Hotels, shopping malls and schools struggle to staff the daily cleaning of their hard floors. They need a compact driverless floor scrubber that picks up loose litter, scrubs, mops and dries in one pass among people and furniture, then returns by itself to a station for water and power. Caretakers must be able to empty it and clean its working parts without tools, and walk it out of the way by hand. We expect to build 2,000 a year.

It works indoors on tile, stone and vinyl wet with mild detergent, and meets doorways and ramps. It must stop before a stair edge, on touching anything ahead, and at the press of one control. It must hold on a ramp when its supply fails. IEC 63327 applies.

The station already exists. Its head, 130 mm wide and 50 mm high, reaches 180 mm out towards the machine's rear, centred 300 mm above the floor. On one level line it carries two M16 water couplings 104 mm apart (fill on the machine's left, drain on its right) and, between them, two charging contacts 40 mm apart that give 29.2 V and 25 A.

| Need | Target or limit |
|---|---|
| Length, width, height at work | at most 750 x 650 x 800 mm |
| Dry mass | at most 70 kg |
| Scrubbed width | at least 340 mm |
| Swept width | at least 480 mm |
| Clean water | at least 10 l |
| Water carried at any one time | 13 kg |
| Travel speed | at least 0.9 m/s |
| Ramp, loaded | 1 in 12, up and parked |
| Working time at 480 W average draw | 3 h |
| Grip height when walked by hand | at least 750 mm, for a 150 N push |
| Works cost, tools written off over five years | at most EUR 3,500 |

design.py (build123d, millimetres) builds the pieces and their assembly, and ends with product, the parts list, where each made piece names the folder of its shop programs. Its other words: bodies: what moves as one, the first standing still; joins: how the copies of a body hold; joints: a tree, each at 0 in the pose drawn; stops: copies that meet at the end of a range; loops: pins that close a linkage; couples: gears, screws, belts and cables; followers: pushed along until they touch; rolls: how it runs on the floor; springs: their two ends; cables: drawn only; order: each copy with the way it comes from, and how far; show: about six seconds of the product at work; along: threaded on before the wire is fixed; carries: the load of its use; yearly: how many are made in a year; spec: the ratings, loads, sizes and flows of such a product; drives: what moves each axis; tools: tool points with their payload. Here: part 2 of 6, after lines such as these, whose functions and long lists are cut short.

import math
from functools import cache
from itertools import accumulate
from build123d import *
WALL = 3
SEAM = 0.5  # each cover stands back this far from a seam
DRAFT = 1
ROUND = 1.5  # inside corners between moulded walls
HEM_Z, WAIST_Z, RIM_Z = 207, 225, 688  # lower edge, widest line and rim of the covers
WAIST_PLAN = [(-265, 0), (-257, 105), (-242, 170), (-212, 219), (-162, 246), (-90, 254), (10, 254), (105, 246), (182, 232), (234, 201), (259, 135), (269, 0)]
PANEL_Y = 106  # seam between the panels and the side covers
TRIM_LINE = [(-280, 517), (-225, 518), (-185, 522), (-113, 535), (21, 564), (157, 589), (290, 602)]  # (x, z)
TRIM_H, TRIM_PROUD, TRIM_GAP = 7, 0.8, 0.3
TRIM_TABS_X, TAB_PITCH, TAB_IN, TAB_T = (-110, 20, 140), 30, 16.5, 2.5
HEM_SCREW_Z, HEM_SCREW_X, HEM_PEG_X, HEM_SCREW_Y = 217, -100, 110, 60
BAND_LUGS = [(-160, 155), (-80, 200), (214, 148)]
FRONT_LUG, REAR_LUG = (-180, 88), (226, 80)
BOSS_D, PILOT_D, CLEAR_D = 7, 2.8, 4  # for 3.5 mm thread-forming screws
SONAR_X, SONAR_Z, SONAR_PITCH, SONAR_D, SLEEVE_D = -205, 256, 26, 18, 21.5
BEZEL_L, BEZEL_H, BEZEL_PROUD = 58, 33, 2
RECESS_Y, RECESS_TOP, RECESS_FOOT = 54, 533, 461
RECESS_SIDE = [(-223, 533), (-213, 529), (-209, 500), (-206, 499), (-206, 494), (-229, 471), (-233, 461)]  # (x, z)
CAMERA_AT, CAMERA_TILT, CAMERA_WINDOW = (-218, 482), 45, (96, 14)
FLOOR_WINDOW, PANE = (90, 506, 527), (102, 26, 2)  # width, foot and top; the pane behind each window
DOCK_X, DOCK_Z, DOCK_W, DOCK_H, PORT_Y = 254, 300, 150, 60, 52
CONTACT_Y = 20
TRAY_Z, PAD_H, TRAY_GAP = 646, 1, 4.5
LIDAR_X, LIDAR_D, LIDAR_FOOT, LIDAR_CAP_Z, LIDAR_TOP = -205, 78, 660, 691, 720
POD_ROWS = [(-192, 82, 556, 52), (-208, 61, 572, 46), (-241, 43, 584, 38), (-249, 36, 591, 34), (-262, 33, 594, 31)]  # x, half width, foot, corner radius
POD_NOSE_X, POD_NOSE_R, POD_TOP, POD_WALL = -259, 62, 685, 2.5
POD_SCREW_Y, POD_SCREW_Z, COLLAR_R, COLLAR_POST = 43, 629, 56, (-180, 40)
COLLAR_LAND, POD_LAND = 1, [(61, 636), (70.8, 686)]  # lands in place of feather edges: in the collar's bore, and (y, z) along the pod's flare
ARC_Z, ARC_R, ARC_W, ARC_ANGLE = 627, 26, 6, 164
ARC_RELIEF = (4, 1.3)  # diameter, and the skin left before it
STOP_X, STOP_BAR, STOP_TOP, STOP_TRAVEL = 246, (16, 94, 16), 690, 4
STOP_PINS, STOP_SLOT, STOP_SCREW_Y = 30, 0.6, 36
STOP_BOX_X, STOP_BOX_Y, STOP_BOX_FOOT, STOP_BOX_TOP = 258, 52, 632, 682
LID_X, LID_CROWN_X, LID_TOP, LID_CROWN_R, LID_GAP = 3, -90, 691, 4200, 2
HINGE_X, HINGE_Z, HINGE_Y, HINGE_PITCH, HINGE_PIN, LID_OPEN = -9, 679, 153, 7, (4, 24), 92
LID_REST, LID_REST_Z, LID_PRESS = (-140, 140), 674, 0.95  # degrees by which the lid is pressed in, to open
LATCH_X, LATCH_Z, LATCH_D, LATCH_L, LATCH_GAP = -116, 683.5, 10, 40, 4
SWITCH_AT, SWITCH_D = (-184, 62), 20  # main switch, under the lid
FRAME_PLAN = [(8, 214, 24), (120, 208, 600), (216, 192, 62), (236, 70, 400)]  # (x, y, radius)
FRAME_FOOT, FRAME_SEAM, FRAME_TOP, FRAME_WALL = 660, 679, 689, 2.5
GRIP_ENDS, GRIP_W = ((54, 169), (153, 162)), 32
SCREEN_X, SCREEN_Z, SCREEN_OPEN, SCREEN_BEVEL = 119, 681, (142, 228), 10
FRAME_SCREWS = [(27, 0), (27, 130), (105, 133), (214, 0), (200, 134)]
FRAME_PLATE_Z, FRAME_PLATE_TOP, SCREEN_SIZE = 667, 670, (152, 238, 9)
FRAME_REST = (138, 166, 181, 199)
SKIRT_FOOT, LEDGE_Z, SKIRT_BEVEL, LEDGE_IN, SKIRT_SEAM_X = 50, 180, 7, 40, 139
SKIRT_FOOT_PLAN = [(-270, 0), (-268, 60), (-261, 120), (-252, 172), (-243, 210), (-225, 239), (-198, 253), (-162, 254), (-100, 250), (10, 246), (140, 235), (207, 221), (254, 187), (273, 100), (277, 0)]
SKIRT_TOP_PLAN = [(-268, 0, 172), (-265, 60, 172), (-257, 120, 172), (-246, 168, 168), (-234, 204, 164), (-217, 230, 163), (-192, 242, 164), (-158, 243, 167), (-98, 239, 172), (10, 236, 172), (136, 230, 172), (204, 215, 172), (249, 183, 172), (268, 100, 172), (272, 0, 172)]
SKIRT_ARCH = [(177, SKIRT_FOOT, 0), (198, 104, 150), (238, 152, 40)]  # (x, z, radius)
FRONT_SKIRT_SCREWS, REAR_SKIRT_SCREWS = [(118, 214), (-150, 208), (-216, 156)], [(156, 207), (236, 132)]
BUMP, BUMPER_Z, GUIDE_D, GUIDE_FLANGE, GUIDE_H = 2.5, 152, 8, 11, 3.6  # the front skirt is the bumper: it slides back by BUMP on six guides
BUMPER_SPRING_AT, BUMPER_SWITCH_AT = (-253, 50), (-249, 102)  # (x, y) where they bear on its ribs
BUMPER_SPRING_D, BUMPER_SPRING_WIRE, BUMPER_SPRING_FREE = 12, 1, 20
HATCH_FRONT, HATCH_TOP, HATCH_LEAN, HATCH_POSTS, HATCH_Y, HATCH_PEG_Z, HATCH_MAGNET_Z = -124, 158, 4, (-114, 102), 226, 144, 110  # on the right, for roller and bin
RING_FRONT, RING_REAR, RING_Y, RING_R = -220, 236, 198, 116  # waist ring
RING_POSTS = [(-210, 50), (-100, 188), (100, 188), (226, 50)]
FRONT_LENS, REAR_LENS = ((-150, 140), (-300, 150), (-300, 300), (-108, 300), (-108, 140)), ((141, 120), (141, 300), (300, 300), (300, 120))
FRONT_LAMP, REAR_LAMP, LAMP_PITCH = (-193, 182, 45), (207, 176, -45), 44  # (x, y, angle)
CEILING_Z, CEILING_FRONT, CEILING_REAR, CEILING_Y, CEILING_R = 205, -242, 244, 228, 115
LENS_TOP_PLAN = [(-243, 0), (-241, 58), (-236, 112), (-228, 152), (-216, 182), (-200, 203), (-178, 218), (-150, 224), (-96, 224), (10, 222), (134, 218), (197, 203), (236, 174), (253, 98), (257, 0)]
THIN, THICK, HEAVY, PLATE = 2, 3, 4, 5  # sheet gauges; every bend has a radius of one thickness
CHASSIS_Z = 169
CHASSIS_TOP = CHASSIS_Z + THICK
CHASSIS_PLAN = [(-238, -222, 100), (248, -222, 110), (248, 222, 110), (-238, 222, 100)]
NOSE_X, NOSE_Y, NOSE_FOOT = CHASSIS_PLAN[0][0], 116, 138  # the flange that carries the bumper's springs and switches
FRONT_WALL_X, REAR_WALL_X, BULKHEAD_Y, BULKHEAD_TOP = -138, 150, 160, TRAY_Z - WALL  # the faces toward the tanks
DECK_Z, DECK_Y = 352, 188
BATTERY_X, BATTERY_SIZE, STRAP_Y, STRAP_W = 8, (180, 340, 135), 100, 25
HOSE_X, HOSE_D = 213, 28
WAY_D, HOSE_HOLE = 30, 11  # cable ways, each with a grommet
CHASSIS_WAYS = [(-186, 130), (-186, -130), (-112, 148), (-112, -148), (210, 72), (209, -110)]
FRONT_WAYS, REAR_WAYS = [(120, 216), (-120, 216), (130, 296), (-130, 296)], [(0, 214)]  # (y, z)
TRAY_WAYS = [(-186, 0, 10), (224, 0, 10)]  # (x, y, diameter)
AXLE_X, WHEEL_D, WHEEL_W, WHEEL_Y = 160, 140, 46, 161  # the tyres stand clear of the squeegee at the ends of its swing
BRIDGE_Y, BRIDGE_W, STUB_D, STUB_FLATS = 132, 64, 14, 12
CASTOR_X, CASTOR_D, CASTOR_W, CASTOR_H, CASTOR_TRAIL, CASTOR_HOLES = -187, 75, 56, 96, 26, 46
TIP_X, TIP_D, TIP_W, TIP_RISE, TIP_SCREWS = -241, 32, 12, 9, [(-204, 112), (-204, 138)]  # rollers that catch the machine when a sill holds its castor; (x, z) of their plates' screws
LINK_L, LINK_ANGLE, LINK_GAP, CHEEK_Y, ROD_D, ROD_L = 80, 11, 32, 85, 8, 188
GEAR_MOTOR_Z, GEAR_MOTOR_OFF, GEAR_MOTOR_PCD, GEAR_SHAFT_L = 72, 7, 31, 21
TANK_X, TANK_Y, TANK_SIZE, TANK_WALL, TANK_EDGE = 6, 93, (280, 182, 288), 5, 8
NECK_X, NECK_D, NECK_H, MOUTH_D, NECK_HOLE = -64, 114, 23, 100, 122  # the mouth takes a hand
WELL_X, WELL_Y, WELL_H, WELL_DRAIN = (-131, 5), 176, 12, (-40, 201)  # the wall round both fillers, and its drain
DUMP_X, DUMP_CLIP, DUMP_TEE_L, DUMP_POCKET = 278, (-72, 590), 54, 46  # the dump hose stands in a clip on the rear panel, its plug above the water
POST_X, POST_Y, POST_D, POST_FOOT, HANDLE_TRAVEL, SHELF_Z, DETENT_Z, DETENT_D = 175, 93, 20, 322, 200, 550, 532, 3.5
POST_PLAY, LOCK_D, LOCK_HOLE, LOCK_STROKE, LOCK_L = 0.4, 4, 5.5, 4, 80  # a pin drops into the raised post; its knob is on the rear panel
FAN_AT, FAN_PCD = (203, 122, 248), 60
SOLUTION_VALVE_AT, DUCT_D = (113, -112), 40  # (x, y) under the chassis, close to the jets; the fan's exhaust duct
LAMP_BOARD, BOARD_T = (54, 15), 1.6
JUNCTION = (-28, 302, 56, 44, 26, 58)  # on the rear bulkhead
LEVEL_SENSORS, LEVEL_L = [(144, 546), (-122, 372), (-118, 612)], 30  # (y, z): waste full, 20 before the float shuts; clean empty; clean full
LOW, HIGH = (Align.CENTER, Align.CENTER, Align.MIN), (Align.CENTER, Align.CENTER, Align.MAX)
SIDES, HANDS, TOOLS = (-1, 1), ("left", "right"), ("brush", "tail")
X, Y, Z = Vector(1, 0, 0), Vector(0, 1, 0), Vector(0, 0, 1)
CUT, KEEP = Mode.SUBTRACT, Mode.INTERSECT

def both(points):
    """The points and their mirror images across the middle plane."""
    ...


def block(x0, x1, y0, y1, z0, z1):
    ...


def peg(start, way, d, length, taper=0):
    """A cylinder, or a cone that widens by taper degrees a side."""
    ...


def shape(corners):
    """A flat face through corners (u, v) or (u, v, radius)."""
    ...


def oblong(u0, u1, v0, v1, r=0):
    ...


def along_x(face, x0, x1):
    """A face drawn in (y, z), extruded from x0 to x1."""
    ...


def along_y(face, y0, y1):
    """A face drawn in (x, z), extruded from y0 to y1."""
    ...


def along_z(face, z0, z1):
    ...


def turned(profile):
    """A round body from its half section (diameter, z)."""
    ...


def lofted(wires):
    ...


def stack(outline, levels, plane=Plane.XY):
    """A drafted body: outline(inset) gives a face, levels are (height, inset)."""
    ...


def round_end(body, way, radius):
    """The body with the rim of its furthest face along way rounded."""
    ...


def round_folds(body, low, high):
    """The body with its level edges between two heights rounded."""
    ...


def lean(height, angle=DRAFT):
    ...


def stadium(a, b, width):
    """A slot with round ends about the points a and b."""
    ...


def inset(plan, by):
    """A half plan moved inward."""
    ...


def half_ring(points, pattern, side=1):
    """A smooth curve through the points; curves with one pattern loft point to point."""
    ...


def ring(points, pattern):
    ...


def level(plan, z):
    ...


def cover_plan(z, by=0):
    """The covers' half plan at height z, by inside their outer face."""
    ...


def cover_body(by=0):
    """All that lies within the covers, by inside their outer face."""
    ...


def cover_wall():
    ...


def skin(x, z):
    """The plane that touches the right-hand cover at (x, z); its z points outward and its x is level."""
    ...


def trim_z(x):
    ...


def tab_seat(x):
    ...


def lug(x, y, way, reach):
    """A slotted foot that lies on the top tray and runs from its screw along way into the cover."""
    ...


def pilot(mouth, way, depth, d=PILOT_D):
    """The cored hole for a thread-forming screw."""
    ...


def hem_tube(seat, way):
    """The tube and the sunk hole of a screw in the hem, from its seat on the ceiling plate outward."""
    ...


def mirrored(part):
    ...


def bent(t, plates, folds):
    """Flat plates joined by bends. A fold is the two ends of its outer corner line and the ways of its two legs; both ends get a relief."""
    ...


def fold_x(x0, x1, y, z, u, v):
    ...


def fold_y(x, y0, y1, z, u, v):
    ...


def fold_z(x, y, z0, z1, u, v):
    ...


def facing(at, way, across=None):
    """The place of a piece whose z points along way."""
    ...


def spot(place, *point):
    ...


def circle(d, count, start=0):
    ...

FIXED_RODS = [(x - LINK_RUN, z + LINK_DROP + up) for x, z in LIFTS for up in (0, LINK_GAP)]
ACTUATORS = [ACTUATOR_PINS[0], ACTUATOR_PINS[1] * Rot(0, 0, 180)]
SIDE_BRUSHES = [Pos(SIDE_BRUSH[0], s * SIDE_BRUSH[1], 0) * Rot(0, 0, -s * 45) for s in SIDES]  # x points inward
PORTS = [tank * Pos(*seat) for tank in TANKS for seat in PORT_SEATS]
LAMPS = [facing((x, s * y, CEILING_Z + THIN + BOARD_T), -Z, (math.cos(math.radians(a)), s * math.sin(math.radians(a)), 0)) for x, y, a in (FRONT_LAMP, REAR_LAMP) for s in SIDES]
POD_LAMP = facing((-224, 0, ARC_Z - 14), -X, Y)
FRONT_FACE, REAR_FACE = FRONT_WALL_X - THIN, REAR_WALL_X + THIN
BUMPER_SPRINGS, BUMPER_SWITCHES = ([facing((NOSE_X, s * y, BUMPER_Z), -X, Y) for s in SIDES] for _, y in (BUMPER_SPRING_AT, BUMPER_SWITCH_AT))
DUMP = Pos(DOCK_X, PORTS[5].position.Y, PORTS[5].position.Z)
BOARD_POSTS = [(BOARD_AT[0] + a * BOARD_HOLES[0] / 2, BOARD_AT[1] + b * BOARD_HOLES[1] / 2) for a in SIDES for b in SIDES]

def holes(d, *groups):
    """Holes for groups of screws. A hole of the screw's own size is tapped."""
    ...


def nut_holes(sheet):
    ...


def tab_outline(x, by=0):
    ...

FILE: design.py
def trim_section(at):
    """The trim's section at a place along the cover, from 0 to 1; it narrows outward for draft."""
    def corner(by, rise):
        z = TRIM_LINE[3][1]
        for _ in range(4):
            point = half_ring(cover_plan(z, by), WAIST_PLAN).position_at(at)
            z = trim_z(round(point.X, 1)) + rise
        return Vector(point.X, point.Y, z)
    return Wire.make_polygon([corner(by, s * (TRIM_H / 2 - slim)) for by, slim, s in ((WALL - TRIM_PROUD, 0, -1), (-TRIM_PROUD, 0.3, -1), (-TRIM_PROUD, 0.3, 1), (WALL - TRIM_PROUD, 0, 1))])


@cache
def make_right_trim():
    with BuildPart() as trim:
        add(Solid.make_loft([trim_section(0.11 + k / 40) for k in range(32)]) & block(-300, 300, PANEL_Y + SEAM, 300, 0, RIM_Z))
        for x in TRIM_TABS_X:  # tabs that tie shell and band together
            y, z = tab_seat(x), trim_z(x)
            outline = lambda by: shape([(x + a * (8 - by), z + a * (8 - by) * (trim_z(x + 1) - z) + b * (TRIM_H / 2 + 0.25 - by)) for a, b in ((-1, -1), (1, -1), (1, 1), (-1, 1))])
            add(stack(outline, [(TAB_T - y, 0), (-y - 22, 0.22)], Plane.XZ) & cover_body(1.5))
            add(along_y(tab_outline(x), y - TAB_T, y))
            add(stack(outline, [(TAB_T - y + 1, 1.8), (-y - 22, 2.1)], Plane.XZ) & cover_body(WALL - TRIM_PROUD - 0.3), mode=CUT)
            add([peg((x, y, z + s * TAB_PITCH / 2), -Y, CLEAR_D, TAB_T) for s in SIDES], mode=CUT)
    return trim.part


def make_left_trim():
    return mirrored(make_right_trim())


def recess(by):
    """The camera recess in the front panel, grown by a wall's thickness."""
    side = Face(Wire.make_polygon([(-250, RECESS_TOP + 2), *RECESS_SIDE, (-250, RECESS_FOOT - 2)]))
    side = Face(side.outer_wire().offset_2d(by, kind=Kind.INTERSECTION)) if by else side
    mouth = lambda more: oblong(-RECESS_Y - by + more, RECESS_Y + by - more, RECESS_FOOT - 1 - by + more / 8, RECESS_TOP + 1 + by - more / 8, 8 + by)
    return along_y(side, -70, 70) & stack(mouth, [(-245, -3), (-198, 8)], Plane.YZ)


def panel_blank(way):
    return cover_wall() & block(0, way * 300, SEAM - PANEL_Y, PANEL_Y - SEAM, HEM_Z, RIM_Z)


def pod_seats():
    """Where the pod's two screws and the lamp board's two screws bear."""
    return [(-204, s * POD_SCREW_Y, POD_SCREW_Z) for s in SIDES], [(-224, s * LAMP_PITCH / 2, ARC_Z - 14) for s in SIDES]


@cache
def make_front_panel():
    pod_screws, lamp_screws = pod_seats()
    x, z = CAMERA_AT
    (length, height), (wide, foot, top) = CAMERA_WINDOW, FLOOR_WINDOW
    with BuildPart() as panel:
        add(panel_blank(-1))
        add(recess(WALL) & cover_body(1.5))
        add(recess(0), mode=CUT)
        add(stack(lambda by: stadium(((height - length) / 2, z), ((length - height) / 2, z), height - 2 * by), [(x - 12, -0.2), (x + 14, 0.2)], Plane.YZ), mode=CUT)
        add(stack(lambda by: oblong(by - wide / 2, wide / 2 - by, foot + by, top - by, 6 - by), [(x - 2, -0.2), (x + 13, 0.2)], Plane.YZ), mode=CUT)  # the floor camera's window
        add([lug(FRONT_LUG[0], s * FRONT_LUG[1], -X, 30) & cover_body(1.5) for s in SIDES])
        add(along_x(shape([(-COLLAR_R + 6, TRAY_Z - 2, 4), (COLLAR_R - 6, TRAY_Z - 2, 4), (COLLAR_R - 4, POD_TOP), (POD_ROWS[0][1], POD_TOP), (POD_ROWS[0][1], RIM_Z + 1), (-POD_ROWS[0][1], RIM_Z + 1), (-POD_ROWS[0][1], POD_TOP), (-COLLAR_R + 4, POD_TOP)]), -220, -180), mode=CUT)
        for s in SIDES:
            tube, sunk = hem_tube((CEILING_FRONT, s * HEM_SCREW_Y, HEM_SCREW_Z), -X)
            add(tube & cover_body(1.5))
            add(sunk, mode=CUT)
        for p in pod_screws:  # flat seats for the pod's screws
            add(peg(p, -X, 10, 7, DRAFT))
            add(peg(p, -X, CLEAR_D, 12), mode=CUT)
        add(peg(POD_LAMP.position, X, 9, 25), mode=CUT)  # the lamp's lead
        for p in lamp_screws:
            add(peg(p, X, 6, 16, 0.5) - cover_body(1.5))
            add(pilot(p, X, 9.5, 2.3), mode=CUT)
    return panel.part


def pane_seat(side, z):
    """The place of a pane, at height z on the back of one of the recess's faces."""
    a, b = (Vector(x, 0, h) for x, h in RECESS_SIDE[side:side + 2])
    inward = (b - a).cross(Y).normalized()
    return facing(a + inward * WALL + (b - a) * ((z - a.Z - inward.Z * WALL) / (b - a).Z), inward, Y)


@cache
def make_camera_pane():
    with BuildPart() as pane:
        with BuildSketch():
            RectangleRounded(*PANE[:2], 4)
        extrude(amount=PANE[2])
    return pane.part


def stop_box(by):
    """The stop bar's housing at the top of the rear panel."""
    outline = lambda more: shape([(-STOP_BOX_Y + more, STOP_BOX_FOOT + more, 9 - by), (STOP_BOX_Y - more, STOP_BOX_FOOT + more, 9 - by), (STOP_BOX_Y - more, RIM_Z + 2 + by), (-STOP_BOX_Y + more, RIM_Z + 2 + by)])
    return stack(outline, [(230 - by, by - 0.5), (STOP_BOX_X - by, by)], Plane.YZ)


def dock_pocket(by):
    outline = lambda more: oblong(-DOCK_W / 2 - more, DOCK_W / 2 + more, DOCK_Z - DOCK_H / 2 - more, DOCK_Z + DOCK_H / 2 + more, 12 + more)
    return stack(outline, [(DOCK_X - by, by), (DOCK_X + 20, by + 5)], Plane.YZ)


def dump_pocket(by):
    return peg(DUMP.position - X * by, X, DUMP_POCKET + 2 * by, 20, 10)


@cache
def make_rear_panel():
    with BuildPart() as panel:
        add(panel_blank(1))
        add(stop_box(0) - cover_body(1.5))
        add([round_end(stop_box(WALL), X, ROUND), block(200, 300, -STOP_BOX_Y - 1, STOP_BOX_Y + 1, STOP_BOX_TOP, RIM_Z + 5)], mode=CUT)
        for pocket in (dock_pocket, dump_pocket):
            add(round_end(pocket(WALL), -X, ROUND + WALL / 2) & cover_body(1.5))
            fillet(panel.edges(Select.NEW), ROUND)
            add(round_end(pocket(0), -X, ROUND), mode=CUT)
        add([peg((DOCK_X, y, DOCK_Z), -X, 16.4, WALL) for y in (-PORT_Y, PORT_Y)], mode=CUT)  # fill and drain couplings
        add([peg((DOCK_X, y, DOCK_Z), -X, 6.4, WALL) for y in (-CONTACT_Y, CONTACT_Y)], mode=CUT)  # charging contacts
        add(peg(DUMP.position, -X, HOSE_D + 0.4, WALL), mode=CUT)  # dump hose
        add([peg((DOCK_X, *DUMP_CLIP), -X, BOSS_D + 0.4, 14, 0.5) - cover_body(1.5), peg((DOCK_X - 13, *DUMP_CLIP), X, BOSS_D, 10, 0.5) & cover_body(1.4)])  # for the dump hose's clip
        add([pilot((DOCK_X, *DUMP_CLIP), -X, 11), peg((DOCK_X, POST_Y, DETENT_Z), -X, LOCK_D + 3, 14)], mode=CUT)  # and the handle lock's rod
        add([lug(REAR_LUG[0], s * REAR_LUG[1], X, 30) & cover_body(1.5) for s in SIDES])
        for s in SIDES:
            tube, sunk = hem_tube((CEILING_REAR, s * HEM_SCREW_Y, HEM_SCREW_Z), X)
            add(tube & cover_body(1.5))
            add(sunk, mode=CUT)
    return panel.part


def pod_nose(by):
    """The plan of all that lies behind the pod's round nose."""
    centre = POD_NOSE_X + POD_NOSE_R
    return along_z(Face(Wire.make_circle(POD_NOSE_R - by, Plane((centre, 0, 0)))), 500, 720).fuse(block(-228, -150, -100, 100, 500, 720)).clean()


@cache
def pod_body(by):
    rows = [(x + by / 2, w - 1.15 * by, foot + 1.1 * by, r - by) for x, w, foot, r in POD_ROWS]
    return lofted(Plane.YZ.offset(x) * shape([(-w, foot, r), (w, foot, r), (w, 700 + by), (-w, 700 + by)]).outer_wire() for x, w, foot, r in rows) & pod_nose(by)


def arc_band(width):
    """The pod's light arc, seen from the front."""
    turn = math.radians(ARC_ANGLE / 2)
    at = lambda r, a: Vector(r * math.sin(a), ARC_Z - r * math.cos(a))
    inner, outer = ARC_R - width / 2, ARC_R + width / 2
    tip = lambda s: at(ARC_R, s * turn) + Vector(s * math.cos(turn), math.sin(turn)) * (width / 2)
    return Face(Wire([Edge.make_three_point_arc(at(outer, -turn), at(outer, 0), at(outer, turn)), Edge.make_three_point_arc(at(outer, turn), tip(1), at(inner, turn)), Edge.make_three_point_arc(at(inner, turn), at(inner, 0), at(inner, -turn)), Edge.make_three_point_arc(at(inner, -turn), tip(-1), at(outer, -turn))]))


@cache
def make_pod():
    (y0, z0), (y1, z1) = POD_LAND
    with BuildPart() as pod:
        add(pod_body(0).cut(pod_body(POD_WALL)))
        add(block(-300, 0, -100, 100, POD_TOP - SEAM, 720), mode=CUT)  # the gate's vestige lies in this seam
        add(cover_body(-0.3), mode=CUT)
        add([along_x(shape([(s * y0, z0), (s * y1, z1), (s * 100, z1), (s * 100, z0 - 10), (s * (y0 + 0.2), z0 - 10)]), -230, -180) for s in SIDES], mode=CUT)
        for x, y, z in pod_seats()[0]:
            add(peg((x - 7, y, z), -X, BOSS_D - 0.8, 40, 0.5) & pod_body(1.2))
            add(pilot((x - 7, y, z), -X, 40) & pod_body(POD_WALL - 0.3), mode=CUT)
        add(along_x(arc_band(ARC_W + 0.2), -270, -240), mode=CUT)
        add(peg((POD_NOSE_X + ARC_RELIEF[1], 0, ARC_Z - ARC_R - ARC_W / 2 + 1), X, ARC_RELIEF[0], POD_WALL, DRAFT), mode=CUT)  # room for the vestige of the arc's gate
    return pod.part


def make_light_arc():
    with BuildPart() as arc:
        add(along_x(arc_band(ARC_W), -270, -240) & pod_nose(-0.4))
        add(pod_nose(POD_WALL + 0.6), mode=CUT)
    return arc.part


def collar_blank():
    """The collar's outline: the pod's rim in front, a ring round the lidar behind."""
    rim = [(x, w) for x, w, _, _ in POD_ROWS[1:]]
    flare = (POD_ROWS[0][0] - 4, POD_ROWS[0][1] - 5)
    half = [(LIDAR_X + 14, COLLAR_R - 4), (flare[0] + 2, flare[1]), flare, *rim]
    front = along_z(shape([(x, y) for x, y in half] + [(x, -y) for x, y in half[::-1]]), POD_TOP, RIM_Z) & pod_nose(0)
    return front.fuse(peg((LIDAR_X, 0, POD_TOP), Z, 2 * COLLAR_R, RIM_Z - POD_TOP) & block(LIDAR_X, 0, -99, 99, 600, 700)).clean()


def make_collar():
    x, y = COLLAR_POST
    with BuildPart() as collar:
        add(collar_blank())
        add(lid_body(-LID_GAP / 2, POD_TOP - 1), mode=CUT)
        add(Pos(LIDAR_X, 0) * turned([(0, POD_TOP), (LIDAR_D + 5.9, POD_TOP), (LIDAR_D + 6, POD_TOP + COLLAR_LAND), (LIDAR_D + 10, RIM_Z), (0, RIM_Z)]), mode=CUT)
        for s in SIDES:  # posts down to the lidar bracket
            add(peg((x, s * y, LIDAR_FOOT), Z, BOSS_D - 0.4, POD_TOP - LIDAR_FOOT, 0.5))
            add(pilot((x, s * y, LIDAR_FOOT), Z, POD_TOP - LIDAR_FOOT - 1), mode=CUT)
    return collar.part


def sonar_seat(side):
    return peg((side * SONAR_PITCH / 2, 0, 4), -Z, SONAR_D + 0.1 + 2 * lean(4), 16, -DRAFT)


@cache
def make_right_bezel():
    """It lies on the shell at its origin, and its z points outward."""
    home = skin(SONAR_X, SONAR_Z).location.inverse()
    outline = lambda by: stadium(((BEZEL_H - BEZEL_L) / 2, 0), ((BEZEL_L - BEZEL_H) / 2, 0), BEZEL_H - 2 * by)
    with BuildPart() as bezel:
        add(stack(outline, [(-9, -2), (BEZEL_PROUD + 1, 2)]) & home * cover_body(-BEZEL_PROUD))
        add(home * cover_body(-0.05), mode=CUT)
        for s in SIDES:
            add(peg((s * SONAR_PITCH / 2, 0, -10), Z, SLEEVE_D - 0.3, 14, DRAFT) & home * cover_body(-BEZEL_PROUD / 2))  # sleeve
            add(sonar_seat(s), mode=CUT)
    return bezel.part


def make_left_bezel():
    return mirrored(make_right_bezel())


def make_stop_bar():
    width, length, height = STOP_BAR
    outline = lambda by: oblong(-width / 2 + by, width / 2 - by, -length / 2 + by, length / 2 - by, 4.5 - by)
    slot = lambda d: stadium((0, (STOP_PINS - STOP_SLOT) / 2), (0, (STOP_PINS + STOP_SLOT) / 2), d)
    with BuildPart() as bar:
        add(stack(outline, [(-height, 0), (-1.5, 0.3), (0, 1.8)]))
        add(round_end(stack(outline, [(-height - 1, 2), (-2.2, 2.3)]), Z, ROUND), mode=CUT)
        add(peg((0, -STOP_PINS / 2, -9), Z, 7.6, 7.5, DRAFT))  # a round sleeve on one of the switch's pins sets the bar's place
        add(peg((0, -STOP_PINS / 2, -9), Z, 5.2, 6.8, -0.6), mode=CUT)
        add(stack(slot, [(-9, 7.6), (-1.5, 7.6 + 2 * lean(7.5))]))  # a slotted one on the other takes up the scatter of their pitch
        add(stack(slot, [(-9, 5.2), (-2.2, 5.2 - 2 * lean(6.8, 0.6))]), mode=CUT)
    return bar.part


def crown(by):
    """All that lies under the lid's crowned face."""
    radius, top = LID_CROWN_R - by, LID_TOP - by
    drop = lambda r: top - radius + math.sqrt(radius ** 2 - r ** 2)
    section = Wire([Edge.make_three_point_arc((0, 0, top), (150, 0, drop(150)), (300, 0, drop(300))), *Wire.make_polygon([(300, 0, drop(300)), (300, 0, 600), (0, 0, 600), (0, 0, top)], close=False).edges()])
    return Pos(LID_CROWN_X, 0, 0) * Rot(0, 0, 170) * Solid.revolve(Face(section), 360, Axis.Z)


def lid_body(by, foot):
    """The lid's outline as a drafted body, by inside its edge; it has no rim at the hinge."""
    body = lofted(ring(level(cover_plan(RIM_Z, WALL + LID_GAP + by + lean(z - foot)), z), WAIST_PLAN) for z in (foot, 700))
    return body.cut(block(LID_X + by, 300, -300, 300, 600, 710), peg((LIDAR_X, 0, foot - 1), Z, 2 * (COLLAR_R + 4 + by), 40, DRAFT))


def upright(x, y, foot, top, side, thick):
    """A rib with draft on its flanks, thick at its foot; side is its outline in (x, z)."""
    slim = lean(abs(top - foot), 0.6)
    return along_y(side, y - thick, y + thick) & along_x(shape([(y - thick / 2, foot), (y + thick / 2, foot), (y + thick / 2 - slim, top), (y - thick / 2 + slim, top)]), x - 80, x + 80)


def knuckles(count):
    """Where the ears (3) or cheeks (4) of both lid hinges stand."""
    return [s * HINGE_Y + HINGE_PITCH * (k - (count - 1) / 2) for s in SIDES for k in range(count)]


def hinge_bores(d):
    return [peg((HINGE_X, s * HINGE_Y - 2 * HINGE_PITCH, HINGE_Z), Y, d, 4 * HINGE_PITCH) for s in SIDES]


@cache
def make_lid(drilled=True):
    foot = RIM_Z - 8
    ear = shape([(HINGE_X - 70, RIM_Z - 4), (HINGE_X - 5, HINGE_Z - 5, 20), (HINGE_X + 4.5, HINGE_Z - 5, 4.4), (HINGE_X + 6, 700), (HINGE_X - 72, 700)])  # runs on as a rib
    rest_z = LID_REST_Z + lean(HINGE_X - LID_REST[0] - 4, LID_PRESS)
    with BuildPart() as lid:
        add(lid_body(0, foot) & crown(0))
        add(round_end(lid_body(2.4, foot - 1) & crown(WALL), Z, ROUND), mode=CUT)
        add([upright(HINGE_X, y, 700, HINGE_Z - 6, ear, 3.2) & crown(1.3) for y in knuckles(3)])
        if drilled:
            add(hinge_bores(HINGE_PIN[0] + 0.3), mode=CUT)
        for x, y in both([LID_REST]):  # posts that land when the lid is pressed
            add(peg((x, y, rest_z), Z, 9.4, 30, 0.5) & crown(1.3))
            add(peg((x, y, rest_z), Z, 5.6, 30, -0.5) & crown(WALL), mode=CUT)
        add(peg((LATCH_X, 0, LATCH_Z + LATCH_GAP), Z, 15, 5) & crown(1.3))  # seat of the latch's strike
    return lid.part


def tray_body(by):
    top = TRAY_Z - by
    body = lofted(ring(level(cover_plan(TRAY_Z, TRAY_GAP + by + lean(z - TRAY_Z + 12)), z), WAIST_PLAN) for z in (TRAY_Z - 12 - by, top))
    return round_end(body, Z, ROUND + WALL - by)


def hump(outline, top):
    """A hollow rise in the tray, and its hollow."""
    return stack(outline, [(TRAY_Z - 1, -0.5), (top, 0.3)]), round_end(stack(outline, [(TRAY_Z - WALL - 1, 1.9), (top - 2.5, 2.7)]), Z, ROUND)


def cheek(y):
    """A hinge cheek with long feet. The open lid's crowned edge stops on the backs of all cheeks at once."""
    back = HINGE_X + 4.4 + (max(knuckles(4)) ** 2 - y ** 2) / (2 * LID_CROWN_R)
    return shape([(HINGE_X - 9, TRAY_Z - 1), (HINGE_X + 60, TRAY_Z - 1), (HINGE_X + 59, TRAY_Z + 3), (back + 0.5, TRAY_Z + 12, 4), (back, HINGE_Z + 4.5, 4.4), (HINGE_X - 4, HINGE_Z + 4.5, 4)])


def well_outline(by):
    """The wall round the fillers, with a bay that reaches out past the tank to the drain."""
    (x0, x1), (x, y), half = WELL_X, WELL_DRAIN, WELL_Y - by
    return shape([(x0 + by, -half, 14 - by), (x1 - by, -half, 7 - by), (x1 - by, half, 7 - by), (x + 12 - by, half, 3 + by), (x + 12 - by, y + 9 - by, 7 - by), (x - 12 + by, y + 9 - by, 7 - by), (x - 12 + by, half, 3 + by), (x0 + by, half, 14 - by)])


@cache
def make_top_tray(drilled=True):
    x0, x1, y0, y1 = FRAME_REST
    with BuildPart() as tray:
        add(tray_body(0))
        add(along_z(oblong(230, STOP_BOX_X - WALL - 1, 6 - STOP_BOX_Y, STOP_BOX_Y - 6, 3), TRAY_Z - WALL, TRAY_Z))  # tongue for the stop switch
        add([tray_body(WALL), along_x(shape([(2 - STOP_BOX_Y, 630), (STOP_BOX_Y - 2, 630), (STOP_BOX_Y - 4, TRAY_Z - WALL), (4 - STOP_BOX_Y, TRAY_Z - WALL)]), 225, 260)], mode=CUT)
        for s in SIDES:  # rests under the screen frame's grips
            rest, hollow = hump(lambda by: oblong(x0 + by, x1 - by, s * (y0 + by), s * (y1 - by), 5 - by), FRAME_FOOT)
            add(rest)
            add(hollow, mode=CUT)
        for x, y in both([*BAND_LUGS, FRONT_LUG, REAR_LUG]):
            add([peg((x, y, TRAY_Z - 1), Z, 10, PAD_H + 1), peg((x, y, TRAY_Z - 1), -Z, BOSS_D + 0.2, 10, -0.5)])
            add(pilot((x, y, TRAY_Z + PAD_H), -Z, 12), mode=CUT)
        for x, y in both([(STOP_X, STOP_SCREW_Y)]):
            add(peg((x, y, TRAY_Z - 1), -Z, 6.2, 7, -0.5))
            add(pilot((x, y, TRAY_Z), -Z, 8, 2.3), mode=CUT)
        for x, y in both([LID_REST]):
            add(peg((x, y, LID_REST_Z), -Z, 9.4, LID_REST_Z - TRAY_Z + 1, 0.8))
            add(peg((x, y, LID_REST_Z - 2.5), -Z, 5, LID_REST_Z - TRAY_Z + 2, 0.8), mode=CUT)
        add(peg((LATCH_X, 0, LATCH_Z), -Z, LATCH_D + 4.6, LATCH_Z - TRAY_Z + 1, 0.6))  # tube for the latch
        add(peg((LATCH_X, 0, LATCH_Z), -Z, LATCH_D - 1, LATCH_L + 2, 0.6), mode=CUT)
        add([upright(HINGE_X, y, TRAY_Z - 1, HINGE_Z + 5, cheek(y), 3.6) for y in knuckles(4)])
        if drilled:
            add([*hinge_bores(HINGE_PIN[0]), peg((LATCH_X, 0, LATCH_Z), -Z, LATCH_D, LATCH_L + 2)], mode=CUT)
        add(peg((*TRAY_WAYS[1][:2], TRAY_Z - 1), -Z, TRAY_WAYS[1][2] + 4, 6, -0.5))  # lines the hole in the steel below
        add([peg((*SWITCH_AT, BULKHEAD_TOP), Z, d, depth) for d, depth in ((SWITCH_D + 0.1, WALL), (SWITCH_D + 4, 0.8))], mode=CUT)
        add([peg((x, y, TRAY_Z), -Z, NECK_HOLE, WALL) for x, y in both([(NECK_X, TANK_Y)])], mode=CUT)
        add(stack(well_outline, [(TRAY_Z - 1, 0), (TRAY_Z + WELL_H, 0.2)]) - stack(well_outline, [(TRAY_Z - 2, 2.2), (TRAY_Z + WELL_H + 1, 2)]))  # keeps spilt water from the electrics
        add([peg((*WELL_DRAIN, TRAY_Z - 1), -Z, 10.6, 15, -0.5), *[peg((x, y, TRAY_Z - 1), Z, d + 4.4, 7, -DRAFT) for x, y, d in TRAY_WAYS[:1]]])  # drain spigot, and a collar round the lidar's lead
        add([peg((*WELL_DRAIN, TRAY_Z), -Z, 6.4, 17, 0.5), *[peg((x, y, TRAY_Z), Z, d, 7, DRAFT) for x, y, d in TRAY_WAYS[:1]]], mode=CUT)
        add([peg((x, y, BULKHEAD_TOP), Z, d, depth) for x, y in both([(POST_X, POST_Y)]) for d, depth in ((POST_D + 3, WALL), (32, 1.6))], mode=CUT)  # keeps the upper bushes down
        add([peg((x, y, TRAY_Z), -Z, d, WALL + 4) for x, y, d in TRAY_WAYS], mode=CUT)
        add(holes(4.5, "tray", "rear tray", "lidar bracket"), mode=CUT)
    return tray.part


def make_tank_cap():
    with BuildPart() as cap:
        add(peg((0, 0, 2.5), -Z, NECK_D + 4, 15, DRAFT))
        add([peg((0, 0, 0), -Z, NECK_D - 1.6, 13, 2), peg((0, 10, 0), Z, 2, 3)], mode=CUT)  # stretches over the neck; a small vent
        add(upright(0, 0, 2, 12, shape([(-28, 2), (28, 2), (24, 12, 3), (-24, 12, 3)]), 3))  # grip
    return cap.part


def frame_outline(by):
    corners = FRAME_PLAN + [(x, -y, r) for x, y, r in FRAME_PLAN[::-1]]
    wire = shape(corners).outer_wire()
    return Face(wire.offset_2d(-by) if by else wire)


def grip(side):
    return lambda by: stadium(*[(x, side * y) for x, y in GRIP_ENDS], GRIP_W - 2 * by)


def screen_outline(by):
    depth, width = SCREEN_OPEN
    return oblong(SCREEN_X - depth / 2 + by, SCREEN_X + depth / 2 - by, -width / 2 + by, width / 2 - by, 4 - by / 3)


@cache
def frame_top_body(by):
    """The upper half of the screen frame, solid, by inside its outer face."""
    top, foot = FRAME_TOP - by, FRAME_SEAM - by
    body = stack(frame_outline, [(foot, by + 0.01), (FRAME_SEAM + 2.5, by + 0.04 + by / 80), (top - 4 + by / 2, by + 0.6), (top - 1.2 + by / 8, by + 2.4), (top, by + 5.5)])
    slots = [stack(grip(s), [(foot - 1, -by), (top - 2.5 + by / 2, -by - 0.4), (top + 0.5, -by - 3)]) for s in SIDES]
    well = stack(screen_outline, [(foot - 1, -by), (SCREEN_Z - 0.3 * by, -by), (FRAME_TOP + 1 - 0.3 * by, -by - SCREEN_BEVEL * 9 / 8)])
    return body.cut(*slots, well)


@cache
def make_frame_top():
    with BuildPart() as top:
        add(frame_top_body(0))
        add(round_folds(frame_top_body(FRAME_WALL), FRAME_SEAM, FRAME_TOP), mode=CUT)
        for x, y in both(FRAME_SCREWS):
            add(peg((x, y, FRAME_PLATE_TOP), Z, BOSS_D, FRAME_TOP - FRAME_PLATE_TOP - 1, 0.5))
            add(pilot((x, y, FRAME_PLATE_TOP), Z, 15), mode=CUT)
    return top.part


@cache
def frame_foot_body(by):
    top, foot = FRAME_SEAM - 0.4 + by, FRAME_FOOT + by
    body = stack(frame_outline, [(foot, by + 11), (foot + 5 - by / 2, by + 4), (foot + 12 - by, by + 1), (top, by + 0.01)])
    return body.cut(*[stack(grip(s), [(foot - 0.5, -by - 3), (foot + 3, -by - 0.6), (top + 1, -by)]) for s in SIDES])


@cache
def make_frame_foot():
    with BuildPart() as foot:
        add(frame_foot_body(0))
        add(round_folds(frame_foot_body(FRAME_WALL), FRAME_FOOT, FRAME_PLATE_Z), mode=CUT)
        for x, y in both(FRAME_SCREWS):  # sunk screws
            add(peg((x, y, FRAME_PLATE_Z), -Z, 11.4, FRAME_PLATE_Z - FRAME_FOOT - 1, DRAFT))
            add([peg((x, y, FRAME_PLATE_Z - FRAME_WALL), -Z, 7.4, 7, DRAFT), peg((x, y, FRAME_PLATE_Z), -Z, CLEAR_D, 3)], mode=CUT)
        add([peg((x, y, FRAME_FOOT), Z, POST_D + 0.6, 3) for x, y in both([(POST_X, POST_Y)])], mode=CUT)
    return foot.part


# ---------------------------------------------------------------- skirts, waist and corner lamps
def ledge_edge(by, rise):
    """The outer edge of the skirt's ledge, moved inward and upward."""
    return [(x, y, z + LEDGE_Z - SKIRT_TOP_PLAN[0][2] + rise) for x, y, z in inset(SKIRT_TOP_PLAN, SKIRT_BEVEL + by)]


@cache
def skirt_body(by, foot=SKIRT_FOOT):
    """All that lies within the skirts, by inside their outer face."""
    shoulder = [(x, y, z - 0.4 * by) for x, y, z in inset(SKIRT_TOP_PLAN, by)]
    rings = [level(inset(SKIRT_FOOT_PLAN, by), foot - by), shoulder, ledge_edge(0.4 * by, -by), level(inset(SKIRT_TOP_PLAN, LEDGE_IN), LEDGE_Z - by)]
    return lofted(ring(r, SKIRT_FOOT_PLAN) for r in rings)


@cache
def skirt_room():
    """The skirts' hollow, rounded in the two folds of their shoulder."""
    room = skirt_body(WALL)
    return room.fillet(ROUND, room.edges().filter_by_position(Axis.Z, HATCH_TOP, LEDGE_Z).sort_by(SortBy.LENGTH)[-4:])


def waist_outline(by):
    return oblong(RING_FRONT + by, RING_REAR - by, -RING_Y + by, RING_Y - by, RING_R - by)


def skirt_well(x, y, travel, d, foot):
    """A drafted body that stands on foot round a skirt's screw, drawn out forward by the skirt's travel."""
    if not travel:
        return peg((x, y, foot), Z, d, 12, DRAFT)
    return stack(lambda by: stadium((x - travel - 0.4, y), (x + 0.4, y), d + 3.6 - 2 * by), [(foot, 0), (foot + 12, -lean(12))])


def skirt(field, screws, travel=0):
    """The part of the skirt that lies in a field of the side view, with sunk screws in its ledge."""
    with BuildPart() as part:
        add(skirt_body(0).cut(skirt_room()) & along_y(field, -300, 300))
        for x, y in both(screws):
            add(skirt_well(x, y, travel, 12.6, CHASSIS_TOP) & skirt_body(1.5))
            add([skirt_well(x, y, travel, 8.4, CHASSIS_TOP + 2.5), peg((x, y, CHASSIS_TOP), Z, 4.5, 3)], mode=CUT)
        add(along_z(oblong(RING_FRONT - 0.8 - travel, RING_REAR + 0.8, -RING_Y - 0.8, RING_Y + 0.8, RING_R + 0.8), 100, 200), mode=CUT)
    return part.part


def front_field(gap=SEAM):
    return shape([(-300, 40), (SKIRT_SEAM_X + 6 - gap, 40), (SKIRT_SEAM_X - 4 - gap, 190), (-300, 190)])


def hatch_field(by, travel=0):
    """The hatch's opening in the right side of the front skirt, by inside its edge."""
    front = HATCH_FRONT - travel + by
    return along_y(shape([(front - lean(HATCH_TOP - 30, HATCH_LEAN), 30), (170, 30), (170, HATCH_TOP - by), (front, HATCH_TOP - by, 10 - by)]), HATCH_Y - 10, 300)


def bumper_rib(x, y):
    """A rib inside the nose, whose edge passes x at the height of the springs and switches."""
    edge = lambda z: (x + lean(z - BUMPER_Z, 0.52), z)
    nose = SKIRT_FOOT_PLAN[0][0] - 2
    return upright(x, y, LEDGE_Z, BUMPER_Z - 16, shape([(nose, BUMPER_Z - 16), edge(BUMPER_Z - 8), edge(LEDGE_Z), (nose, LEDGE_Z)]), 2.2) & skirt_body(1.5)


@cache
def make_front_skirt():
    with BuildPart() as part:
        add(skirt(front_field(BUMP), FRONT_SKIRT_SCREWS, BUMP))
        for x, y in both(FRONT_SKIRT_SCREWS):  # slots for the guides; the foremost pair ends the travel
            over = -0.3 if x == FRONT_SKIRT_SCREWS[-1][0] else 0.4
            add(along_z(stadium((x - BUMP - over, y), (x + over, y), GUIDE_D + 0.6), CHASSIS_TOP, CHASSIS_TOP + 3), mode=CUT)
        add([bumper_rib(x, y + s * 4) for x, y in both([BUMPER_SPRING_AT]) for s in SIDES] + [bumper_rib(x, y) for x, y in both([BUMPER_SWITCH_AT])])
        add(hatch_field(-SEAM, BUMP), mode=CUT)
    return part.part


@cache
def make_bumper_spring():
    with BuildPart() as spring:
        Cylinder(BUMPER_SPRING_D / 2, NOSE_X - BUMPER_SPRING_AT[0], align=LOW)
        Hole(BUMPER_SPRING_D / 2 - BUMPER_SPRING_WIRE)
    return spring.part


def make_hatch():
    with BuildPart() as hatch:
        add(skirt_body(0).cut(skirt_body(WALL)) & along_y(front_field(), 0, 300) & hatch_field(SEAM))
        for x in HATCH_POSTS:  # a peg carries it, and a magnet draws it to each bracket
            add([peg((x, HATCH_Y, z), Y, d, 25, 0.5) & skirt_body(1.5) for z, d in ((HATCH_PEG_Z, 6), (HATCH_MAGNET_Z, 13))])
            add(peg((x, HATCH_Y, HATCH_PEG_Z), -Y, 4.6, 6, -3))
            add([peg((x, HATCH_Y, HATCH_MAGNET_Z), Y, 10.1, 3), peg((x, HATCH_Y, HATCH_MAGNET_Z), Y, 9, 25, -0.5) & skirt_body(WALL)], mode=CUT)
    return hatch.part


@cache
def make_rear_skirt():
    return skirt(shape([(SKIRT_SEAM_X + 6 + SEAM, 40), (SKIRT_ARCH[0][0] - 4, 40), *SKIRT_ARCH[1:], (300, SKIRT_ARCH[-1][1]), (300, 190), (SKIRT_SEAM_X - 4 + SEAM, 190)]), REAR_SKIRT_SCREWS)

def make_waist_ring():
    with BuildPart() as waist:
        add(stack(waist_outline, [(CHASSIS_TOP, 0), (CEILING_Z, 0.3)]))
        add(stack(waist_outline, [(CHASSIS_TOP, WALL + 0.3), (CEILING_Z, WALL - 0.2)]), mode=CUT)
        for x, y in both(RING_POSTS):  # tubes for the screws that tie the ceiling plate to the chassis
            out = Vector(0, math.copysign(1, y), 0) if abs(y) > RING_Y - 20 else Vector(math.copysign(1, x), 0, 0)
            add(peg((x, y, CHASSIS_TOP), Z, 10.4, CEILING_Z - CHASSIS_TOP, -0.5))
            add(Plane((x, y, 0), x_dir=out, z_dir=Z) * stack(lambda by: oblong(3.5, 8.5, by - 1.3, 1.3 - by), [(CHASSIS_TOP, 0), (CEILING_Z, 0.3)]))
            add(peg((x, y, CHASSIS_TOP), Z, 4.6, CEILING_Z - CHASSIS_TOP, 0.5), mode=CUT)
    return waist.part


@cache
def lens_body(by):
    """A solid hill on the ledge, from which the corner lenses are cut."""
    return lofted(ring(r, SKIRT_FOOT_PLAN) for r in (level(inset(SKIRT_TOP_PLAN, SKIRT_BEVEL + 1 + 1.2 * by), 150 - by), ledge_edge(1.5 + 1.2 * by, 0.8), level(inset(LENS_TOP_PLAN, by / 2), CEILING_Z - by)))


def lamp_screws(lamp):
    x, y, turn = lamp
    return [(x + s * LAMP_PITCH / 2 * math.cos(math.radians(turn)), y + s * LAMP_PITCH / 2 * math.sin(math.radians(turn))) for s in SIDES]


def lens(field, lamp):
    with BuildPart() as part:
        add(lens_body(0).cut(round_end(lens_body(2.4), Z, ROUND)) & along_z(shape(field), 140, 210))
        add([skirt_body(-0.4), along_z(waist_outline(-0.8), 100, 210)], mode=CUT)
        add(Pos(*lamp[:2]) * Rot(0, 0, lamp[2]) * along_z(oblong(-17, 17, -8, 8, 2), CEILING_Z - 4, 210), mode=CUT)  # room for the lamp board's parts
        for x, y in lamp_screws(lamp):
            add(peg((x, y, CEILING_Z - 1), -Z, 6.4, 10, -0.5))
            add(pilot((x, y, CEILING_Z), -Z, 11, 2.3), mode=CUT)
    return part.part


@cache
def make_front_right_lens():
    return lens(FRONT_LENS, FRONT_LAMP)


def make_front_left_lens():
    return mirrored(make_front_right_lens())


@cache
def make_rear_right_lens():
    return lens(REAR_LENS, REAR_LAMP)


def make_rear_left_lens():
    return mirrored(make_rear_right_lens())


# ---------------------------------------------------------------- chassis and frame
def make_chassis():
    with BuildSketch() as plan:
        add(shape(CHASSIS_PLAN))
        with Locations(*CHASSIS_WAYS):
            Circle(WAY_D / 2, mode=CUT)
        with Locations((HOSE_X + 2, 0)):
            Circle(HOSE_D / 2 + 7, mode=CUT)
        with Locations(FAN_AT[:2]):
            Circle(DUCT_D / 2 + 0.15, mode=CUT)
        with Locations(*[tuple(spot(at, 0, 13, 0))[:2] for at in ACTUATORS]):
            RectangleRounded(38, 64, 10, mode=CUT)
        with Locations(*both([(BATTERY_X + s * (BATTERY_SIZE[0] / 2 + 2), STRAP_Y) for s in SIDES])):
            SlotOverall(STRAP_W + 6, 4, rotation=90, mode=CUT)
    nose = along_x(shape([(-NOSE_Y, CHASSIS_TOP), (-NOSE_Y, NOSE_FOOT, 5), (NOSE_Y, NOSE_FOOT, 5), (NOSE_Y, CHASSIS_TOP)]), NOSE_X, NOSE_X + THICK)
    with BuildPart() as chassis:
        add(bent(THICK, [along_z(plan.face(), CHASSIS_Z, CHASSIS_TOP), nose], [fold_y(NOSE_X, -NOSE_Y, NOSE_Y, CHASSIS_TOP, X, -Z)]))
        add(holes(5.5, "castor hanger") + holes(6.6, "tail hanger") + nut_holes("Chassis-1"), mode=CUT)
        add(holes(3, "cliff sensors", "hatch brackets") + [peg(at.position, X, 12.5, THICK) for at in BUMPER_SWITCHES], mode=CUT)
    return chassis.part


def make_wheel_bridge():
    x0, x1, axle_z = AXLE_X - BRIDGE_W / 2, AXLE_X + BRIDGE_W / 2, WHEEL_D / 2
    leg = shape([(x0, CHASSIS_Z), (x0, 110, 40), (AXLE_X - 17, axle_z - 20, 16), (AXLE_X + 17, axle_z - 20, 16), (x1, 110, 40), (x1, CHASSIS_Z)])
    with BuildPart() as bridge:
        add(bent(PLATE, [block(x0, x1, -BRIDGE_Y, BRIDGE_Y, CHASSIS_Z - PLATE, CHASSIS_Z), *[along_y(leg, s * BRIDGE_Y, s * (BRIDGE_Y - PLATE)) for s in SIDES]],
                 [fold_x(x0, x1, s * BRIDGE_Y, CHASSIS_Z, Y * -s, -Z) for s in SIDES]))
        add(peg((AXLE_X, -200, axle_z), Y, STUB_D + 0.2, 400) & block(AXLE_X - STUB_FLATS / 2 - 0.1, AXLE_X + STUB_FLATS / 2 + 0.1, -200, 200, 0, 140), mode=CUT)  # the flats take the motor's torque
        x, y, _ = spot(ACTUATORS[1], 0, 13, 0)
        add(along_z(oblong(x - 19, x + 19, y - 32, y + 32, 10), CHASSIS_Z - 10, CHASSIS_Z), mode=CUT)  # room for the actuator
        add(holes(6.6, "bridge") + [peg((REAR_FACE + 14, 0, CHASSIS_Z), -Z, 10.5, PLATE)], mode=CUT)
    return bridge.part


def rod_holes(rods):
    return [peg((x, -100, z), Y, ROD_D + 0.1, 200) for x, z in rods]


def make_castor_hanger():
    x0, x1, wing = CASTOR_X - 32, CASTOR_X + 32, CHEEK_Y + 28
    plates, folds = [block(x0, x1, -CHEEK_Y, CHEEK_Y, CASTOR_H, CASTOR_H + PLATE)], []
    for s in SIDES:
        plates += [block(x0, x1, s * CHEEK_Y, s * (CHEEK_Y - PLATE), CASTOR_H, CHASSIS_Z), block(x0, x1, s * (CHEEK_Y - PLATE), s * wing, CHASSIS_Z - PLATE, CHASSIS_Z)]
        folds += [fold_x(x0, x1, s * CHEEK_Y, CASTOR_H, Y * -s, Z), fold_x(x0, x1, s * (CHEEK_Y - PLATE), CHASSIS_Z, Y * s, -Z)]
    with BuildPart() as hanger:
        add(bent(PLATE, plates, folds))
        add(rod_holes(FIXED_RODS[:2]) + holes(5, "castor front", "castor rear", "castor hanger", *[f"{hand} tip bracket" for hand in HANDS]), mode=CUT)
    return hanger.part


@cache
def make_tip_bracket():
    """A flat plate that carries a tip roller; one face lies on y = 0."""
    (x, low), (_, high) = TIP_SCREWS
    axle_z = TIP_RISE + TIP_D / 2
    with BuildPart() as bracket:
        add(along_y(shape([(x - 14, high + 8, 5), (TIP_X - 12, axle_z - 10, 8), (TIP_X + 10, axle_z - 10, 8), (x + 14, low - 8, 5), (x + 14, high + 8, 5)]), 0, THICK))
        add([peg((TIP_X, 0, axle_z), Y, 6.2, THICK), *[peg((u, 0, v), Y, 5.5, THICK) for u, v in TIP_SCREWS]], mode=CUT)
    return bracket.part


def make_tail_hanger():
    x, z = FIXED_RODS[2]
    leg = shape([(x - 15, CHASSIS_Z), (x - 15, z - 12, 12), (x + 15, z - 12, 12), (x + 15, CHASSIS_Z)])
    with BuildPart() as hanger:
        add(bent(THICK, [block(x - 15, x + 15, -CHEEK_Y, CHEEK_Y, CHASSIS_Z - THICK, CHASSIS_Z), *[along_y(leg, s * CHEEK_Y, s * (CHEEK_Y - THICK)) for s in SIDES]],
                 [fold_x(x - 15, x + 15, s * CHEEK_Y, CHASSIS_Z, Y * -s, -Z) for s in SIDES]))
        add(rod_holes(FIXED_RODS[2:]) + nut_holes("Tail hanger-1"), mode=CUT)
    return hanger.part


@cache
def make_side_bracket():
    riser, half, floor = 36, 20, GEAR_MOTOR_Z - THICK
    foot = shape([(riser + THICK, -half), (riser + THICK, half), (-14, half, 17), (-14, -half, 17)])
    with BuildPart() as bracket:
        add(bent(THICK, [along_z(foot, floor, GEAR_MOTOR_Z), block(riser, riser + THICK, -half, half, floor, CHASSIS_Z), block(riser, riser + 36, -half, half, CHASSIS_Z - THICK, CHASSIS_Z)],
                 [fold_y(riser + THICK, -half, half, floor, -X, Z), fold_y(riser, -half, half, CHASSIS_Z, X, -Z)]))
        add([peg((0, 0, floor), Z, 12.4, THICK), *[peg((GEAR_MOTOR_OFF + x, y, floor), Z, 3.4, THICK) for x, y in circle(GEAR_MOTOR_PCD, 3)]], mode=CUT)
        add([SIDE_BRUSHES[0].inverse() * hole for hole in holes(5.5, "side brackets")[:2]], mode=CUT)
    return bracket.part


def make_ceiling_plate():
    top, tab_top = CEILING_Z + THIN, HEM_SCREW_Z + 7
    tabs = [(Vector(x, s * CEILING_Y), Y * s) for x in (HEM_SCREW_X, HEM_PEG_X) for s in SIDES] + [(Vector(x, s * HEM_SCREW_Y), X * w) for x, w in ((CEILING_FRONT, -1), (CEILING_REAR, 1)) for s in SIDES]
    with BuildSketch() as plan:
        add(oblong(CEILING_FRONT, CEILING_REAR, -CEILING_Y, CEILING_Y, CEILING_R))
        add(waist_outline(17), mode=CUT)
        add(oblong(200, HOSE_X + 20, -22, 22, 8), mode=CUT)  # suction hose
        with Locations(FAN_AT[:2]):
            Circle(DUCT_D / 2 + 1.5, mode=CUT)
        with Locations(*[Pos(0, 0, -at.position.Z) * at for at in LAMPS]):
            RectangleRounded(LAMP_PITCH - 10, LAMP_BOARD[1] + 6, 2, mode=CUT)
    plates, folds = [along_z(plan.face(), CEILING_Z, top)], []
    for at, out in tabs:
        side = Z.cross(out)
        plates.append(Plane(at, x_dir=out, z_dir=Z) * along_x(shape([(-8, CEILING_Z), (8, CEILING_Z), (8, tab_top, 3), (-8, tab_top, 3)]), -THIN, 0))
        folds.append((at + Z * CEILING_Z - side * 8, at + Z * CEILING_Z + side * 8, -out, Z))
    with BuildPart() as plate:
        add(bent(THIN, plates, folds))
        add(holes(4.5, "ceiling") + holes(3.4, "lamps") + nut_holes("Ceiling plate-1"), mode=CUT)
        add([peg((HEM_PEG_X, s * CEILING_Y, HEM_SCREW_Z), Y * -s, 4.8, THIN) for s in SIDES], mode=CUT)
    return plate.part


def bulkhead(face, way, top_reach, top_half, ways, *more):
    """A pan standing across the robot; its flanges point along way, away from the tanks."""
    out, foot_half, side_z = X * way, BULKHEAD_Y - 10, (CHASSIS_TOP + 12, BULKHEAD_TOP - 18)
    plates = [block(face, face + way * THIN, -BULKHEAD_Y, BULKHEAD_Y, CHASSIS_TOP, BULKHEAD_TOP), block(face, face + way * 26, -foot_half, foot_half, CHASSIS_TOP, CHASSIS_TOP + THIN),
              block(face, face + way * top_reach, -top_half, top_half, BULKHEAD_TOP - THIN, BULKHEAD_TOP), *[block(face, face + way * 20, s * BULKHEAD_Y, s * (BULKHEAD_Y - THIN), *side_z) for s in SIDES]]
    plates[0] = plates[0].cut(*[block(face - 5, face + 5, s * half, s * 200, z0, z1) for s in SIDES for half, z0, z1 in ((foot_half, 0, side_z[0]), (top_half, side_z[1], 700))])
    folds = [fold_y(face, -foot_half, foot_half, CHASSIS_TOP, out, Z), fold_y(face, -top_half, top_half, BULKHEAD_TOP, out, -Z), *[fold_z(face, s * BULKHEAD_Y, *side_z, out, Y * -s) for s in SIDES]]
    with BuildPart() as pan:
        add(bent(THIN, [*plates, *more], folds))
        add([peg((face, y, z), out, d, THIN) for y, z, d in ways], mode=CUT)
    return pan.part


def make_front_bulkhead():
    with BuildPart() as wall:
        add(bulkhead(FRONT_WALL_X, -1, 34, 118, [(y, z, WAY_D) for y, z in FRONT_WAYS] + [(y, z, 12.5) for y, z in LEVEL_SENSORS] + [(y, z, 4.2) for y, z in BOARD_POSTS]))
        add(holes(5.5, "front bulkhead") + holes(4.5, "deck front"), mode=CUT)
        add(nut_holes("Front bulkhead-1"), mode=CUT)
    return wall.part


def make_rear_bulkhead():
    reach = 46
    half = [(REAR_WALL_X + reach, 72), (STOP_X - 6, 30), (STOP_X + 6, 30, 4)]
    tongue = along_z(shape(half + [(p[0], -p[1], *p[2:]) for p in half[::-1]]), BULKHEAD_TOP - THIN, BULKHEAD_TOP)  # takes a blow on the stop bar
    with BuildPart() as wall:
        add(bulkhead(REAR_WALL_X, 1, reach, 134, [(y, z, WAY_D) for y, z in REAR_WAYS] + [(*JUNCTION[:2], 22)] + [(at.position.Y, at.position.Z, 38) for at in PORTS], tongue))
        add([peg((x, y, BULKHEAD_TOP), -Z, POST_D + 3, THIN) for x, y in both([(POST_X, POST_Y)])], mode=CUT)
        add(holes(5.5, "rear bulkhead") + holes(4.5, "deck rear"), mode=CUT)
        add([peg((*TRAY_WAYS[1][:2], BULKHEAD_TOP), -Z, TRAY_WAYS[1][2] + 5, THIN), *nut_holes("Rear bulkhead-1")], mode=CUT)
    return wall.part


def make_tank_deck():
    x0, x1, half, low = FRONT_WALL_X, REAR_WALL_X, BULKHEAD_Y - 6, DECK_Z - THIN
    plates = [block(x0, x1, -DECK_Y, DECK_Y, low, DECK_Z), *[block(x, x + w * THIN, -half, half, DECK_Z - 30, DECK_Z) for x, w in ((x0, 1), (x1, -1))], *[block(x0 + 12, x1 - 12, s * DECK_Y, s * (DECK_Y - THIN), low, DECK_Z + 20) for s in SIDES]]
    plates[0] = plates[0].cut(*[block(x, x + w * 12, s * half, s * 200, 0, 400) for x, w in ((x0, 1), (x1, -1)) for s in SIDES])
    folds = [*[fold_y(x, -half, half, DECK_Z, X * w, -Z) for x, w in ((x0, 1), (x1, -1))], *[fold_x(x0 + 12, x1 - 12, s * DECK_Y, low, Y * -s, Z) for s in SIDES]]
    with BuildPart() as deck:
        add(bent(THIN, plates, folds))
        add(nut_holes("Tank deck-1"), mode=CUT)
        add(holes(9, "front units", "junction"), mode=CUT)  # room for two of the bulkheads' nuts
    return deck.part


@cache
def make_hatch_bracket():
    x, half, foot = HATCH_POSTS[0], 10, HATCH_MAGNET_Z - 10
    leg = shape([(-half, CHASSIS_Z), (-half, foot, 5), (half, foot, 5), (half, CHASSIS_Z)])
    with BuildPart() as bracket:
        add(bent(HEAVY, [block(-half, half, HATCH_Y - 30, HATCH_Y, CHASSIS_Z - HEAVY, CHASSIS_Z), along_y(leg, HATCH_Y - HEAVY, HATCH_Y)], [fold_x(-half, half, HATCH_Y, CHASSIS_Z, -Y, -Z)]))
        add([peg((0, HATCH_Y, HATCH_PEG_Z), -Y, 5.5, HEAVY), *[Pos(-x, 0, 0) * hole for hole in holes(3.4, "hatch brackets")[:2]]], mode=CUT)
    return bracket.part
